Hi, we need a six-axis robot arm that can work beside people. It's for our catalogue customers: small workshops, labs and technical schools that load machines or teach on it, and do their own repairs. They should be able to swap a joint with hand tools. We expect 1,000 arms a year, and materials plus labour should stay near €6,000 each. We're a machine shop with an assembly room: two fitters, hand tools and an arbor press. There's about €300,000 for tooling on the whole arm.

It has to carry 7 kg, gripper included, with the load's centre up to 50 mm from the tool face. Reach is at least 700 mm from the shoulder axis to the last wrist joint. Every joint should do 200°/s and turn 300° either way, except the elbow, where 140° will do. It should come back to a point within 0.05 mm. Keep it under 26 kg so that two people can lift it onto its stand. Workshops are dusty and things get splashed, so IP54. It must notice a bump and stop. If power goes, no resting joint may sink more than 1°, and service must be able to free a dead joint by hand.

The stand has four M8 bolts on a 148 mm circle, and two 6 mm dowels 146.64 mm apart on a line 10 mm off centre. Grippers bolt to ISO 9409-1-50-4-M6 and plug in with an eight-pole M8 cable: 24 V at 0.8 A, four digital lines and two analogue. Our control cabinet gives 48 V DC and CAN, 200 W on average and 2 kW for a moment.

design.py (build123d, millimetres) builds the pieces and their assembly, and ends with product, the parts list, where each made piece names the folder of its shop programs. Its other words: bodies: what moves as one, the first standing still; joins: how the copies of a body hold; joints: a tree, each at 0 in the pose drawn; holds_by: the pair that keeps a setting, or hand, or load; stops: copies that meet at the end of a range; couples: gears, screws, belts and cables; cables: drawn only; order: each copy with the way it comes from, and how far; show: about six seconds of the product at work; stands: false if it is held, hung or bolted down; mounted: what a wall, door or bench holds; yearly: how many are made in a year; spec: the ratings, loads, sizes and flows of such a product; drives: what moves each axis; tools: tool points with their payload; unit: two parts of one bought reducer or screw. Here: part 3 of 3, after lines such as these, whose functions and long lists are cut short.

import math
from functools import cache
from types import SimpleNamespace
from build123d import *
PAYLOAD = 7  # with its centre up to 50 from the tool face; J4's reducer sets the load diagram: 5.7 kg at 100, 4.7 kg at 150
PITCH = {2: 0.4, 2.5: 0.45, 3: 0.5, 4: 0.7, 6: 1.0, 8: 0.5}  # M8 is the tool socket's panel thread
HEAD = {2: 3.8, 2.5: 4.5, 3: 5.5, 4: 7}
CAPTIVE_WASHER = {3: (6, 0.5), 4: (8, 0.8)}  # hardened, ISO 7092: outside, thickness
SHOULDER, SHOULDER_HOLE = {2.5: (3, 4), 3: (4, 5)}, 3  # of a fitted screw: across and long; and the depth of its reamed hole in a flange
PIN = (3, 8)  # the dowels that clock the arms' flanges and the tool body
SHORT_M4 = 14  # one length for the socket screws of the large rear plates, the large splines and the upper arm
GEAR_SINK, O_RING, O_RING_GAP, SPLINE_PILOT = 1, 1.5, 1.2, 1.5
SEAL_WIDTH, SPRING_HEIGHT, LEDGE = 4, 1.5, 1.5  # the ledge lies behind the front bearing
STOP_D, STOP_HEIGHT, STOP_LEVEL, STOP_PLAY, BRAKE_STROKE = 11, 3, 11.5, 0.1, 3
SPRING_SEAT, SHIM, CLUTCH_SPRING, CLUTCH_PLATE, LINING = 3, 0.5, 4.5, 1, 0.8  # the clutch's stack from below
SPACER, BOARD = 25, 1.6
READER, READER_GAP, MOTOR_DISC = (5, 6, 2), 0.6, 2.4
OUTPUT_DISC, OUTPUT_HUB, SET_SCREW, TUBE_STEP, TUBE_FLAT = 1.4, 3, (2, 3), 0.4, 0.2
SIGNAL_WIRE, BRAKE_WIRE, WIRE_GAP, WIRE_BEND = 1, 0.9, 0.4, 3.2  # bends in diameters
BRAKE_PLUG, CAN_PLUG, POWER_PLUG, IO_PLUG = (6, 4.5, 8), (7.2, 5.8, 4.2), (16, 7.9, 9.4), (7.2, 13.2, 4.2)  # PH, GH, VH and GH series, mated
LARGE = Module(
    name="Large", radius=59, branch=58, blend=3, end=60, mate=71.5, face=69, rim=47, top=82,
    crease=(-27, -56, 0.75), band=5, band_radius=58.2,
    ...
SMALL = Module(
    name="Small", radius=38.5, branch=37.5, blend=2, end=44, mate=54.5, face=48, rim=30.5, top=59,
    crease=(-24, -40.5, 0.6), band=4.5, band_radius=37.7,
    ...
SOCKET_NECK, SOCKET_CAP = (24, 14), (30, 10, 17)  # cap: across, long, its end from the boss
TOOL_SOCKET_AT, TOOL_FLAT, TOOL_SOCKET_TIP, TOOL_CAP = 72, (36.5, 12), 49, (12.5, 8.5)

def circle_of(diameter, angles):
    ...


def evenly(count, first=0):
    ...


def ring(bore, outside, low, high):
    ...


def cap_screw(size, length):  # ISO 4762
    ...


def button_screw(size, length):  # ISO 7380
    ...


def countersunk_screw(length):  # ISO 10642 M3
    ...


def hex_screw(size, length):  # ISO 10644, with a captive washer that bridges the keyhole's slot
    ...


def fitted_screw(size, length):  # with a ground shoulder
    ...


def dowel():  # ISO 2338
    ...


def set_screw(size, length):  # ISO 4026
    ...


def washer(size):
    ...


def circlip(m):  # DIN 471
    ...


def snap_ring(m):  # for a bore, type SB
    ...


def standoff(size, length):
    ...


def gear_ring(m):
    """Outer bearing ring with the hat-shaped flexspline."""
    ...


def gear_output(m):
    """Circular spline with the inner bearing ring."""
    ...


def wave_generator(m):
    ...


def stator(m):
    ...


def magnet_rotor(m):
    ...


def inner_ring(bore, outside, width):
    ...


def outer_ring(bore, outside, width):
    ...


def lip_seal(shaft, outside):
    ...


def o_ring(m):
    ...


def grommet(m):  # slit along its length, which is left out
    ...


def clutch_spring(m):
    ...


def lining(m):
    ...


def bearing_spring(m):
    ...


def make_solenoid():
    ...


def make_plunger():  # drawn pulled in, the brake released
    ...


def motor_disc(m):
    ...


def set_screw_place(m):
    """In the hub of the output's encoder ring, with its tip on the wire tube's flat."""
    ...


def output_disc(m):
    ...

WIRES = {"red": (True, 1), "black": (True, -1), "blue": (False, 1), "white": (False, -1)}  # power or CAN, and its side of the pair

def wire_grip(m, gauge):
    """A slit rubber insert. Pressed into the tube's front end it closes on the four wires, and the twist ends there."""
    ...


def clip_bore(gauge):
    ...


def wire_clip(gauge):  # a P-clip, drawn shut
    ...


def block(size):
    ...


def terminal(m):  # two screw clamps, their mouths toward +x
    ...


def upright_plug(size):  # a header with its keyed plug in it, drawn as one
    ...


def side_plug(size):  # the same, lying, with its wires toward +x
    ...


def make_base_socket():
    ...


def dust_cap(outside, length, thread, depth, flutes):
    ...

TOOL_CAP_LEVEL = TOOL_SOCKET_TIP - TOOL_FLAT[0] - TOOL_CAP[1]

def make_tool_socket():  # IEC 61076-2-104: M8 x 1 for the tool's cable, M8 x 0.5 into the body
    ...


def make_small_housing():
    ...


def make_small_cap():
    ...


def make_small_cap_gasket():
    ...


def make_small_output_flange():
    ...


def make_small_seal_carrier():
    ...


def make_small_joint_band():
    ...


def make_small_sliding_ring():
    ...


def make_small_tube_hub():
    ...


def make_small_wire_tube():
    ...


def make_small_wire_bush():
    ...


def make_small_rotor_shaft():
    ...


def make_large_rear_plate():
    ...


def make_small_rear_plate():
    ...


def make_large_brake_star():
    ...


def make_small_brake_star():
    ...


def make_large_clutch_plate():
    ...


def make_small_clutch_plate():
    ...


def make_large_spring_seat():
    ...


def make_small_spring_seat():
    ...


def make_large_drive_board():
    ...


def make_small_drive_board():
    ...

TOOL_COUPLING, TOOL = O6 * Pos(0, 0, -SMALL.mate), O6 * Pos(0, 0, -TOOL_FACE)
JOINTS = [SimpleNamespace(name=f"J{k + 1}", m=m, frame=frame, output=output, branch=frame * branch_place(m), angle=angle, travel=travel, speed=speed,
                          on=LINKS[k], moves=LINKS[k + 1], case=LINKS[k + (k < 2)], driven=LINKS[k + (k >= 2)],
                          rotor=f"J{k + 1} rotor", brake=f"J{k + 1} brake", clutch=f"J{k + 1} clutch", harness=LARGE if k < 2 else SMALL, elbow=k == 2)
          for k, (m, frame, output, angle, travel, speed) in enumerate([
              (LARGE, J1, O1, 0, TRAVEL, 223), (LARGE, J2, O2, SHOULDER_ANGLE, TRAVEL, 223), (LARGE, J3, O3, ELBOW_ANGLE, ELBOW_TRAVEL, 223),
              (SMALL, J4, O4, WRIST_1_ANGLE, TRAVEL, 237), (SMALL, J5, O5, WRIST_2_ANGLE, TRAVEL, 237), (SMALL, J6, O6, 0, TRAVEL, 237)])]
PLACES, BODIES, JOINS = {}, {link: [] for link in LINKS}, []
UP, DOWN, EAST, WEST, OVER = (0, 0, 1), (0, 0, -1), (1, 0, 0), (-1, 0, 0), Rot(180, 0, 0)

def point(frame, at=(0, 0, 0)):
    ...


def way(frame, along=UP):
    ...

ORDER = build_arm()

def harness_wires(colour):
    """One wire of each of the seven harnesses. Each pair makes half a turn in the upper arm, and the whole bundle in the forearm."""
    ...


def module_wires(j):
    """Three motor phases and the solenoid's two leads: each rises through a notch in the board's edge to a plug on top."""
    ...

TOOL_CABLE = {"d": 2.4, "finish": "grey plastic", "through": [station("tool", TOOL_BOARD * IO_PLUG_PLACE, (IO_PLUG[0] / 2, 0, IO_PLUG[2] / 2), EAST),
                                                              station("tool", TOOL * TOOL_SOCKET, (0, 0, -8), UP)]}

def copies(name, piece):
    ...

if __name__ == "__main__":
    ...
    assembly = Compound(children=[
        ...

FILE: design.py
        *copies("Large rear plate", make_large_rear_plate()),  # Large rear plate
        *copies("Large brake star", make_large_brake_star()),  # Large brake star
        *copies("Large clutch plate", make_large_clutch_plate()),  # Large clutch plate
        *copies("Large spring seat", make_large_spring_seat()),  # Large spring seat
        *copies("Large drive board", make_large_drive_board()),  # Large drive board
        *copies("Large flexspline", gear_ring(LARGE)),  # Large flexspline
        *copies("Large circular spline", gear_output(LARGE)),  # Large circular spline
        *copies("Large wave generator", wave_generator(LARGE)),  # Large wave generator
        *copies("Large stator", stator(LARGE)),  # Large stator
        *copies("Large magnet rotor", magnet_rotor(LARGE)),  # Large magnet rotor
        *copies("Large bearing outer ring", outer_ring(*LARGE.bearing)),  # Large bearing outer ring
        *copies("Large bearing inner ring", inner_ring(*LARGE.bearing)),  # Large bearing inner ring
        *copies("Large tube bearing outer ring", outer_ring(*LARGE.tube_bearing)),  # Large tube bearing outer ring
        *copies("Large tube bearing inner ring", inner_ring(*LARGE.tube_bearing)),  # Large tube bearing inner ring
        *copies("Large wave spring", bearing_spring(LARGE)),  # Large wave spring
        *copies("Large clutch spring", clutch_spring(LARGE)),  # Large clutch spring
        *copies("Large clutch shim", ring(*LARGE.shim, 0, SHIM)),  # Large clutch shim
        *copies("Large clutch lining", lining(LARGE)),  # Large clutch lining
        *copies("Large snap ring", snap_ring(LARGE)),  # Large snap ring
        *copies("Large circlip", circlip(LARGE)),  # Large circlip
        *copies("Large sealing washer", washer(LARGE.screw)),  # Large sealing washer
        *copies("Large shaft seal", lip_seal(LARGE.bearing[0], LARGE.shaft_seal)),  # Large shaft seal
        *copies("Large output seal", lip_seal(LARGE.spline_d, LARGE.output_seal)),  # Large output seal
        *copies("Large O-ring", o_ring(LARGE)),  # Large O-ring
        *copies("Large grommet", grommet(LARGE)),  # Large grommet
        *copies("Large motor encoder ring", motor_disc(LARGE)),  # Large motor encoder ring
        *copies("Large output encoder ring", output_disc(LARGE)),  # Large output encoder ring
        *copies("Large power terminal", terminal(LARGE)),  # Large power terminal
        *copies("Large motor plug", side_plug(LARGE.motor_plug)),  # Large motor plug
        *copies("Large wire grip", wire_grip(LARGE, LARGE.power_wire)),  # Large wire grip
        *copies("Large wire clip", wire_clip(LARGE.power_wire)),  # Large wire clip
        *copies("Large cap standoff", standoff(LARGE.screw, LARGE.standoff)),  # Large cap standoff
        *copies("Large plate screw", cap_screw(LARGE.screw, LARGE.plate_screw)),  # Large plate screw
        *copies("Large gear screw", cap_screw(LARGE.screw, LARGE.gear_screw)),  # Large gear screw
        *copies("Large spline screw", cap_screw(LARGE.screw, LARGE.spline_screw)),  # Large spline screw
        *copies("Large wave screw", cap_screw(*LARGE.wave_screw)),  # Large wave screw
        *copies("Large locating screw", fitted_screw(*LARGE.locating_screw)),  # Large locating screw
        *copies("Large coupling screw", hex_screw(LARGE.screw, LARGE.coupling_screw)),  # Large coupling screw
        *copies("Small housing", make_small_housing()),  # Small housing
        *copies("Small cap", make_small_cap()),  # Small cap
        *copies("Small cap gasket", make_small_cap_gasket()),  # Small cap gasket
        *copies("Small output flange", make_small_output_flange()),  # Small output flange
        *copies("Small seal carrier", make_small_seal_carrier()),  # Small seal carrier
        *copies("Small joint band", make_small_joint_band()),  # Small joint band
        *copies("Small sliding ring", make_small_sliding_ring()),  # Small sliding ring
        *copies("Small tube hub", make_small_tube_hub()),  # Small tube hub

        *copies("Small wire tube", make_small_wire_tube()),  # Small wire tube
        *copies("Small wire bush", make_small_wire_bush()),  # Small wire bush
        *copies("Small rotor shaft", make_small_rotor_shaft()),  # Small rotor shaft
        *copies("Small rear plate", make_small_rear_plate()),  # Small rear plate
        *copies("Small brake star", make_small_brake_star()),  # Small brake star
        *copies("Small clutch plate", make_small_clutch_plate()),  # Small clutch plate
        *copies("Small spring seat", make_small_spring_seat()),  # Small spring seat
        *copies("Small drive board", make_small_drive_board()),  # Small drive board
        *copies("Small flexspline", gear_ring(SMALL)),  # Small flexspline
        *copies("Small circular spline", gear_output(SMALL)),  # Small circular spline
        *copies("Small wave generator", wave_generator(SMALL)),  # Small wave generator
        *copies("Small stator", stator(SMALL)),  # Small stator
        *copies("Small magnet rotor", magnet_rotor(SMALL)),  # Small magnet rotor
        *copies("Small bearing outer ring", outer_ring(*SMALL.bearing)),  # Small bearing outer ring
        *copies("Small bearing inner ring", inner_ring(*SMALL.bearing)),  # Small bearing inner ring
        *copies("Small tube bearing outer ring", outer_ring(*SMALL.tube_bearing)),  # Small tube bearing outer ring
        *copies("Small tube bearing inner ring", inner_ring(*SMALL.tube_bearing)),  # Small tube bearing inner ring
        *copies("Small wave spring", bearing_spring(SMALL)),  # Small wave spring
        *copies("Small clutch spring", clutch_spring(SMALL)),  # Small clutch spring
        *copies("Small clutch shim", ring(*SMALL.shim, 0, SHIM)),  # Small clutch shim
        *copies("Small clutch lining", lining(SMALL)),  # Small clutch lining
        *copies("Small snap ring", snap_ring(SMALL)),  # Small snap ring
        *copies("Small circlip", circlip(SMALL)),  # Small circlip
        *copies("Small sealing washer", washer(SMALL.screw)),  # Small sealing washer
        *copies("Small shaft seal", lip_seal(SMALL.bearing[0], SMALL.shaft_seal)),  # Small shaft seal
        *copies("Small output seal", lip_seal(SMALL.spline_d, SMALL.output_seal)),  # Small output seal
        *copies("Small O-ring", o_ring(SMALL)),  # Small O-ring
        *copies("Small grommet", grommet(SMALL)),  # Small grommet
        *copies("Small motor encoder ring", motor_disc(SMALL)),  # Small motor encoder ring
        *copies("Small output encoder ring", output_disc(SMALL)),  # Small output encoder ring
        *copies("Small power terminal", terminal(SMALL)),  # Small power terminal
        *copies("Small motor plug", side_plug(SMALL.motor_plug)),  # Small motor plug
        *copies("Small wire grip", wire_grip(SMALL, SMALL.power_wire)),  # Small wire grip
        *copies("Small wire clip", wire_clip(SMALL.power_wire)),  # Small wire clip
        *copies("Small cap standoff", standoff(SMALL.screw, SMALL.standoff)),  # Small cap standoff
        *copies("Small plate screw", cap_screw(SMALL.screw, SMALL.plate_screw)),  # Small plate screw
        *copies("Small gear screw", cap_screw(SMALL.screw, SMALL.gear_screw)),  # Small gear screw
        *copies("Small spline screw", cap_screw(SMALL.screw, SMALL.spline_screw)),  # Small spline screw
        *copies("Small wave screw", cap_screw(*SMALL.wave_screw)),  # Small wave screw
        *copies("Small locating screw", fitted_screw(*SMALL.locating_screw)),  # Small locating screw
        *copies("Small coupling screw", hex_screw(SMALL.screw, SMALL.coupling_screw)),  # Small coupling screw
        *copies("Solenoid", make_solenoid()),  # Solenoid
        *copies("Plunger", make_plunger()),  # Plunger
        *copies("Encoder read head", block(READER)),  # Encoder read head
        *copies("Elbow wire grip", wire_grip(LARGE, SMALL.power_wire)),  # Elbow wire grip
        *copies("CAN plug", side_plug(CAN_PLUG)),  # CAN plug
        *copies("Brake plug", upright_plug(BRAKE_PLUG)),  # Brake plug
        *copies("Tool plug", side_plug(POWER_PLUG)),  # Tool plug
        *copies("Tool IO plug", side_plug(IO_PLUG)),  # Tool IO plug
        *copies("Base socket", make_base_socket()),  # Base socket
        *copies("Base socket cap", dust_cap(*SOCKET_CAP[:2], SOCKET_NECK[0], 7, 36)),  # Base socket cap
        *copies("Tool socket", make_tool_socket()),  # Tool socket
        *copies("Tool socket cap", dust_cap(*TOOL_CAP, 8, 6.5, 30)),  # Tool socket cap
        *copies("Board spacer", standoff(3, SPACER)),  # Board spacer
        *copies("Large cap screw", button_screw(4, 10)),  # Large cap screw
        *copies("Small cap screw", cap_screw(3, 8)),  # Small cap screw
        *copies("Hub screw", countersunk_screw(8)),  # Hub screw
        *copies("Adapter screw", countersunk_screw(12)),  # Adapter screw
        *copies("Bracket screw", cap_screw(3, 25)),  # Bracket screw
        *copies("Dowel", dowel()),  # Dowel
        *copies("Clip screw", button_screw(3, 8)),  # Clip screw
        *copies("Board screw", button_screw(3, 6)),  # Board screw
        *copies("Tool board screw", cap_screw(2.5, 6)),  # Tool board screw
        *copies("Tool board washer", washer(2.5)),  # Tool board washer
        *copies("Encoder set screw", set_screw(*SET_SCREW)),  # Encoder set screw
        *copies("Socket screw", cap_screw(3, 8)),  # Socket screw
        *copies("Arm screw", cap_screw(LARGE.screw, SHORT_M4)),  # Arm screw
        *copies("Tool coupling screw", hex_screw(3, 10)),  # Tool coupling screw
    ])


# ================================================================ the product
ORANGE, BLACK = "#f89838 paint", "#1d1d1f anodised"


def made(name, material, finish, **more):
    return {name: {"folder": name.lower().replace(" ", "_"), "material": material, "finish": finish, **more}}


def bought(name, what, finish=None, **more):
    return {name: {"bought": what, **({"finish": finish} if finish else {}), **more}}


def thread(male, size, start, end, at=(0, 0), pitch=None):
    return {"male": male, "d": size, "pitch": pitch or PITCH[size], "from": [*at, start], "to": [*at, end]}


def standoff_entry(name, size, length):
    return bought(name, f"hex standoff M{size} x {length}, male-female", "nickel", material="brass", grams=round(0.0065 * HEAD[size] ** 2 * length, 1),
                  threads=[thread(True, size, 0, -size - 2), thread(False, size, length, length - 2.5 * size)])


def coupling_screw_entry(name, size, length):
    return bought(name, f"hexagon screw with captive hardened washer, ISO 10644 M{size} x {length}, class 10.9", "blackened steel", material="steel",
                  threads=[thread(True, size, 0, CAPTIVE_WASHER[size][1] - length)])


def wire_grip_entry(name, m, gauge):
    return bought(name, f"slit gland insert {m.tube[1]} for two wires of {gauge} and two of {SIGNAL_WIRE}", "black rubber", material="rubber NBR")


def module_pieces(m, reducer, gear_grams, motor, motor_grams, bearing, tube_bearing, screw_clamps, motor_plug, clutch_load, preload):
    n, black = m.name, "blackened steel"
    screw = lambda name, size, length: bought(f"{n} {name}", f"ISO4762 M{size}x{length}", black)
    seal = lambda name, shaft, outside: bought(f"{n} {name}", f"lip seal {shaft} x {outside} x {SEAL_WIDTH} NBR", "black rubber", material="rubber NBR")
    (size, length), grub = m.locating_screw, set_screw_place(m)
    taps = [thread(False, m.screw, -m.spline_length, 1, at) for at in circle_of(m.spline_circle, evenly(m.spline_screws))]
    return {
        **made(f"{n} housing", "aluminium A380", ORANGE), **made(f"{n} cap", "PC-ABS", "#303234 plastic"), **made(f"{n} cap gasket", "foam", "black rubber"),
        **made(f"{n} output flange", "aluminium 7075-T6", BLACK), **made(f"{n} seal carrier", "aluminium 6061-T6", BLACK),
        **made(f"{n} joint band", "rubber NBR", "black rubber"), **made(f"{n} sliding ring", "acetal (POM)", "black plastic"),
        **made(f"{n} tube hub", "aluminium 6061-T6", "aluminium"), **made(f"{n} wire tube", "stainless steel 304", "stainless steel"), **made(f"{n} wire bush", "TPU", "white plastic"),
        **made(f"{n} rotor shaft", "steel C45", "steel"), **made(f"{n} rear plate", "aluminium 6061-T6", "aluminium"),
        **made(f"{n} brake star", "spring steel", "steel"), **made(f"{n} clutch plate", "stainless steel 304", "stainless steel"),
        **made(f"{n} spring seat", "stainless steel 304", "stainless steel"), **made(f"{n} drive board", "FR4", "green plastic"),
        **bought(f"{n} flexspline", reducer, "steel", material="steel", grams=gear_grams[0]),
        **bought(f"{n} circular spline", reducer, "steel", material="steel", grams=gear_grams[1], threads=taps),
        **bought(f"{n} wave generator", reducer, "steel", material="steel", grams=gear_grams[2]),
        **bought(f"{n} stator", motor, "copper", material="steel", grams=motor_grams[0]),
        **bought(f"{n} magnet rotor", motor, "nickel", material="steel", grams=motor_grams[1]),
        **bought(f"{n} bearing outer ring", bearing), **bought(f"{n} bearing inner ring", bearing),
        **bought(f"{n} tube bearing outer ring", tube_bearing, "steel", material="steel"), **bought(f"{n} tube bearing inner ring", tube_bearing, "steel", material="steel"),
        **bought(f"{n} wave spring", "bearing preload wave spring {} x {} x {}, ".format(*m.bearing_spring) + f"{preload} at {SPRING_HEIGHT}", "steel", material="spring steel", flexible=True),
        **bought(f"{n} clutch spring", "three-turn wave spring {} x {} x {}, ".format(*m.clutch_spring) + f"{clutch_load} at {CLUTCH_SPRING}", "steel", material="spring steel", flexible=True),
        **bought(f"{n} clutch shim", "shim ring DIN 988 {} x {}, 0.2 to 1 thick as needed".format(*m.shim), "steel", material="steel"),
        **bought(f"{n} clutch lining", f"dry friction lining {m.clutch_d} x {LINING} for a torque limiter, friction 0.35", "brown plastic", material="phenolic laminate"),
        **bought(f"{n} snap ring", f"snap ring SB for a bore of {m.bearing[1]}", black, material="spring steel", flexible=True),
        **bought(f"{n} circlip", f"circlip DIN 471 for a shaft of {m.shaft_end}", black, material="spring steel", flexible=True),
        **bought(f"{n} sealing washer", f"NYLON M{m.screw}", "black plastic"),
        **seal("shaft seal", m.bearing[0], m.shaft_seal), **seal("output seal", m.spline_d, m.output_seal), **bought(f"{n} O-ring", f"ORING {m.o_ring}x{O_RING}"),
        **bought(f"{n} grommet", f"slit sleeve grommet for a {m.lead_hole[1]} hole, EPDM", "black rubber", material="rubber EPDM"),
        **bought(f"{n} motor encoder ring", f"magnet ring {m.motor_disc} on a hub, for an off-axis encoder", "dark grey plastic", material="steel", grams=round(m.motor_disc ** 2 / 90)),
        **bought(f"{n} output encoder ring", f"nonius magnet ring {m.output_disc_d} on a hub, for a 19-bit absolute encoder", "dark grey plastic", material="steel", grams=round(m.output_disc_d ** 2 / 70),
                 threads=[{**thread(False, SET_SCREW[0], 0, 0), "from": point(grub, (0, 0, TUBE_FLAT)), "to": point(grub, (0, 0, TUBE_FLAT - SET_SCREW[1]))}]),
        **bought(f"{n} power terminal", screw_clamps, "#58b070 plastic", material="PA6", grams=round(math.prod(m.terminal) / 400, 1)),
        **bought(f"{n} motor plug", motor_plug, "yellow plastic", material="PA6", grams=round(math.prod(m.motor_plug) / 350, 1)),
        **wire_grip_entry(f"{n} wire grip", m, m.power_wire),
        **bought(f"{n} wire clip", f"nylon P-clip for a bundle of {clip_bore(m.power_wire)}", "white plastic", material="PA6"),
        **standoff_entry(f"{n} cap standoff", m.screw, m.standoff),
        **screw("plate screw", m.screw, m.plate_screw), **screw("gear screw", m.screw, m.gear_screw), **screw("spline screw", m.screw, m.spline_screw),
        **screw("wave screw", *m.wave_screw), **coupling_screw_entry(f"{n} coupling screw", m.screw, m.coupling_screw),
        **bought(f"{n} locating screw", "socket shoulder screw {} x {}, ".format(*SHOULDER[size]) + f"M{size}", black, material="steel", threads=[thread(True, size, -SHOULDER[size][1], -length)])}


SOLENOID = "pull solenoid actuator 12 V 2 W, for short pulses of 32 W, with return spring 1 N out and 2 N in, stroke 3 mm"
RATING = {"Large": (140, 200), "Small": (14, 34)}  # the reducers' lasting torque and the drivers' current limit, in N m

product = {
    "name": "Six-axis collaborative robot arm, 7 kg",
    "yearly": 1000,
    "pieces": {
        **module_pieces(LARGE, "strain wave reducer size 25, 120:1, high torque, hollow hat type with crossed roller bearing", (650, 620, 170),
                        "frameless brushless motor 85 x 30, 48 V 700 W, 1.6 N m lasting and 4.5 peak, 4500 rpm", (760, 290), "BEARING 6805", "sealed ball bearing 6701, 12 x 18 x 4",
                        "2-way screw terminal, pitch 10.16, 57 A", "3-way keyed side-entry header and plug MR60, 30 A lasting and 60 A peak", "free height 7.3, 250 N", "free height 2.7, 200 N"),
        **module_pieces(SMALL, "strain wave reducer size 14, 100:1, high torque, hollow hat type with crossed roller bearing", (205, 165, 40),
                        "frameless brushless motor 50 x 14, 48 V 160 W, 0.4 N m lasting and 1.2 peak, 4000 rpm", (150, 36), "BEARING 6803", "sealed ball bearing MR128, 8 x 12 x 3.5",
                        "2-way screw terminal, pitch 3.5, 17.5 A", "3-way keyed side-entry header and plug MR30, 15 A lasting and 30 A peak", "free height 6.1, 60 N", "free height 2.5, 37 N"),
        **made("Base", "aluminium 6061-T6", BLACK), **made("Upper arm tube", "aluminium 6063-T6", ORANGE),
        **made("Upper arm flange", "aluminium 6061-T6", "aluminium"), **made("Collar", "rubber EPDM", "black rubber"),
        **made("Elbow bend", "aluminium A356", ORANGE), **made("Forearm tube", "aluminium 6063-T6", ORANGE),
        **made("Forearm flange", "aluminium 6061-T6", BLACK), **made("Forearm band", "rubber NBR", "black rubber"),
        **made("Adapter ring", "aluminium 6061-T6", BLACK), **made("Tool body", "aluminium 6061-T6", BLACK),
        **made("Tool board", "FR4", "green plastic"), **made("Brake stop", "alloy steel 42CrMo4", "steel"), **made("Brake bracket", "aluminium 7075-T6", "aluminium"),
        **wire_grip_entry("Elbow wire grip", LARGE, SMALL.power_wire),
        **bought("Solenoid", SOLENOID, "zinc steel", material="steel", grams=9),
        **bought("Plunger", SOLENOID, "steel", material="steel", grams=2, threads=[thread(True, 3, STOP_LEVEL, STOP_LEVEL + STOP_HEIGHT)]),
        **bought("Encoder read head", "magnetic encoder read head 3.3 V, SPI", "black plastic", material="PBT-GF30", grams=0.2),
        **bought("CAN plug", "2-way latching side-entry header and plug, pitch 1.25, 1 A", "white plastic", material="PA6", grams=0.2),  # the plug passes the wire tubes
        **bought("Brake plug", "2-way latching header and plug, pitch 2, 2 A", "white plastic", material="PA6", grams=0.4),
        **bought("Tool plug", "2-way latching side-entry header and plug, pitch 3.96, 10 A", "white plastic", material="PA6", grams=1.5),
        **bought("Tool IO plug", "8-way side-entry header and plug, pitch 1.25, 1 A", "white plastic", material="PA6", grams=0.5),
        **bought("Base socket", "round flange socket M24, two poles of 50 A, earth and two signal poles, IP67", "nickel", material="zinc", grams=45, threads=[thread(True, SOCKET_NECK[0], 6, SOCKET_NECK[1], pitch=1)]),
        **bought("Base socket cap", "screw cap for a round socket M24", "nickel", material="zinc", grams=22, threads=[thread(False, SOCKET_NECK[0], 0, 7, pitch=1)]),
        **bought("Tool socket", "panel socket M8, 8 poles, 1.5 A, IP67", "nickel", material="brass", grams=6,
                 threads=[thread(True, 8, 0, -8), thread(True, 8, TOOL_CAP_LEVEL, TOOL_CAP_LEVEL + 5, pitch=1)]),
        **bought("Tool socket cap", "knurled screw cap for a socket M8 x 1", "nickel", material="brass", grams=7, threads=[thread(False, 8, 0, 6.5, pitch=1)]),
        **standoff_entry("Board spacer", 3, SPACER),
        **bought("Large cap screw", "ISO7380 M4x10", "blackened steel"), **bought("Small cap screw", "ISO4762 M3x8", "blackened steel"),
        **bought("Hub screw", "ISO10642 M3x8"), **bought("Adapter screw", "ISO10642 M3x12"), **bought("Bracket screw", "ISO4762 M3x25"),
        **bought("Dowel", "ISO2338 {}x{}".format(*PIN)), **bought("Clip screw", "ISO7380 M3x8"),
        **bought("Board screw", "ISO7380 M3x6"), **bought("Tool board screw", "ISO4762 M2.5x6"), **bought("Socket screw", "ISO4762 M3x8"),
        **bought("Tool board washer", "NYLON M2.5"), **bought("Encoder set screw", "ISO4026 M{}x{}".format(*SET_SCREW)),
        **bought("Arm screw", f"ISO4762 M{LARGE.screw}x{SHORT_M4}", "blackened steel"), **coupling_screw_entry("Tool coupling screw", 3, 10),
    },
    "bodies": BODIES,
    "joins": JOINS,
    "joints": [  # the axes' ranges are the controller's limits; near the elbow's limit it also keeps the wrist off the shoulder
        *[{"name": j.name, "type": "hinge", "on": j.on, "moves": j.moves, "at": point(j.frame), "axis": way(j.frame), "range": [-j.travel - j.angle, j.travel - j.angle]} for j in JOINTS],
        *[{"name": j.rotor, "type": "hinge", "on": j.case, "moves": j.rotor, "at": point(j.frame), "axis": way(j.frame)} for j in JOINTS],
        # The star turns with the rotor, gripped between the linings by the clutch spring, and slips only against the raised stop.
        *[{"name": j.clutch, "type": "hinge", "on": j.rotor, "moves": j.clutch, "at": point(j.frame), "axis": way(j.frame), "holds_by": j.linings[:1] + j.star} for j in JOINTS],
        *[{"name": j.brake, "type": "slide", "on": j.case, "moves": j.brake, "at": point(j.solenoid_frame), "axis": way(j.frame), "range": [0, BRAKE_STROKE],
           "holds_by": j.solenoid + j.plunger} for j in JOINTS],
    ],
    # The brakes are drawn powered and released; the solenoid holds each stop down, and its own spring raises it
    "stops": [{"joint": j.brake, "at": at, "between": j.plunger + j.solenoid} for j in JOINTS for at in (0, BRAKE_STROKE)],
    # The flexspline stands in the housing and the circular spline is the output, so the rotor makes one turn more than the ratio.
    "couples": [{"follows": j.rotor, "drive": j.name, "ratio": (j.m.ratio + 1) * (1 if j.case == j.on else -1), "unit": True,
                 "between": j.wave + (j.spline if j.case == j.on else j.flexspline)} for j in JOINTS],
    "drives": [{"joint": j.name, "by": j.stator + j.magnet, "rated": RATING[j.m.name][0], "peak": RATING[j.m.name][1], "speed": j.speed, "brake": True} for j in JOINTS],
    "tools": [{"on": "Tool body-1", "at": point(TOOL), "payload_kg": PAYLOAD}],
    # Rails: 48 V from the cabinet's fused supply through the base socket (50 A) and the large terminals (57 A), 4 A on average and 42 A for a moment; 2.5 mm2 to J3.
    #   From the 10 A fuse and the third terminal of J3's board, 0.75 mm2 to the wrist and the tool board, which has a 1 A fuse. Every board has a suppressor diode.
    #   On each drive board: 9 V 0.15 A (step-down) for the gate drivers, and from it 3.3 V 0.1 A for controller, CAN and read heads.
    #   On the tool board, each from its own step-down: 3.3 V 0.1 A, and 24 V 0.8 A for the tool socket, which is off until the controller turns it on.
    # Motors: six MOSFETs on the module's board, three phase wires to the motor plug; 17.5 A lasting and 25 A peak in J1 to J3, 2.5 and 6 A in J4 to J6.
    # Brakes: a low-side MOSFET on the same board pulls the solenoid in with 48 V through the brake plug, 0.67 A for 50 ms, then holds it with pulses, on for a sixth of the time;
    #   without power its spring raises the stop into the star.
    #   The joint runs on until an arm meets the stop, 0.6 degrees at most; the clutch then slips at 2.6 N m (J1 to J3) or 0.43 N m at the rotor,
    #   which is 2.8 times what weight and payload give at J2.
    # Encoders: the three read heads are soldered to the board and speak SPI. Collisions are sensed by the phase shunts.
    # Bus: the blue and white CAN pair runs beside the power pair from board to board and ends at the tool board.
    #   The pair is twisted. All four wires twist along each tube, between the grip and the clip, and draw their slack from the loop; they are drawn side by side
    # Stop buttons: on cabinet and pendant, stop category 1. The drives brake, and after 0.5 s at the latest the safety relay drops the 48 V contactor, whose break contact
    #   lays 2.2 ohms across the arm's rail; until then the cabinet's chopper holds the rail under 53 V. The motors can't keep the rail up against that resistor,
    #   and under 31 V each board's step-down locks out, with no program's help: the gates and the brake's MOSFET lose their drive, and all brakes fall in.
    "cables": [*[wire for colour in WIRES for wire in harness_wires(colour)], *[wire for j in JOINTS for wire in module_wires(j)], TOOL_CABLE],
    "order": ORDER,
    "show": [
        {"move": {"J1": 35, "J2": 50, "J3": 10, "J4": 60, "J5": 45}, "seconds": 1.3},
        {"move": {"J2": 68, "J3": 8, "J4": 76, "J6": 90}, "seconds": 0.8},
        {"move": {"J1": -40, "J2": 35, "J3": -10, "J4": 25, "J6": -180}, "seconds": 1.3},
        {"move": {"J1": -130, "J2": 60, "J3": -35, "J4": 25, "J5": -45, "J6": 190}, "seconds": 1.6},
        {"move": {"J1": 0, "J2": 0, "J3": 0, "J4": 0, "J5": 0, "J6": 0}, "seconds": 1.6},
    ],
    "stands": False,
    "mounted": ["Base-1"],
    "spec": {"grams": 23200, "volts": 48, "watts": 200, "ip": 54, "mates": [["Tool body-1", "PCD 50"], ["Base-1", "PCD 148"]],
             "loads": [{"on": "Tool body-1", "newtons": round(9.81 * PAYLOAD), "way": list(DOWN), "at": point(TOOL)}]},
}
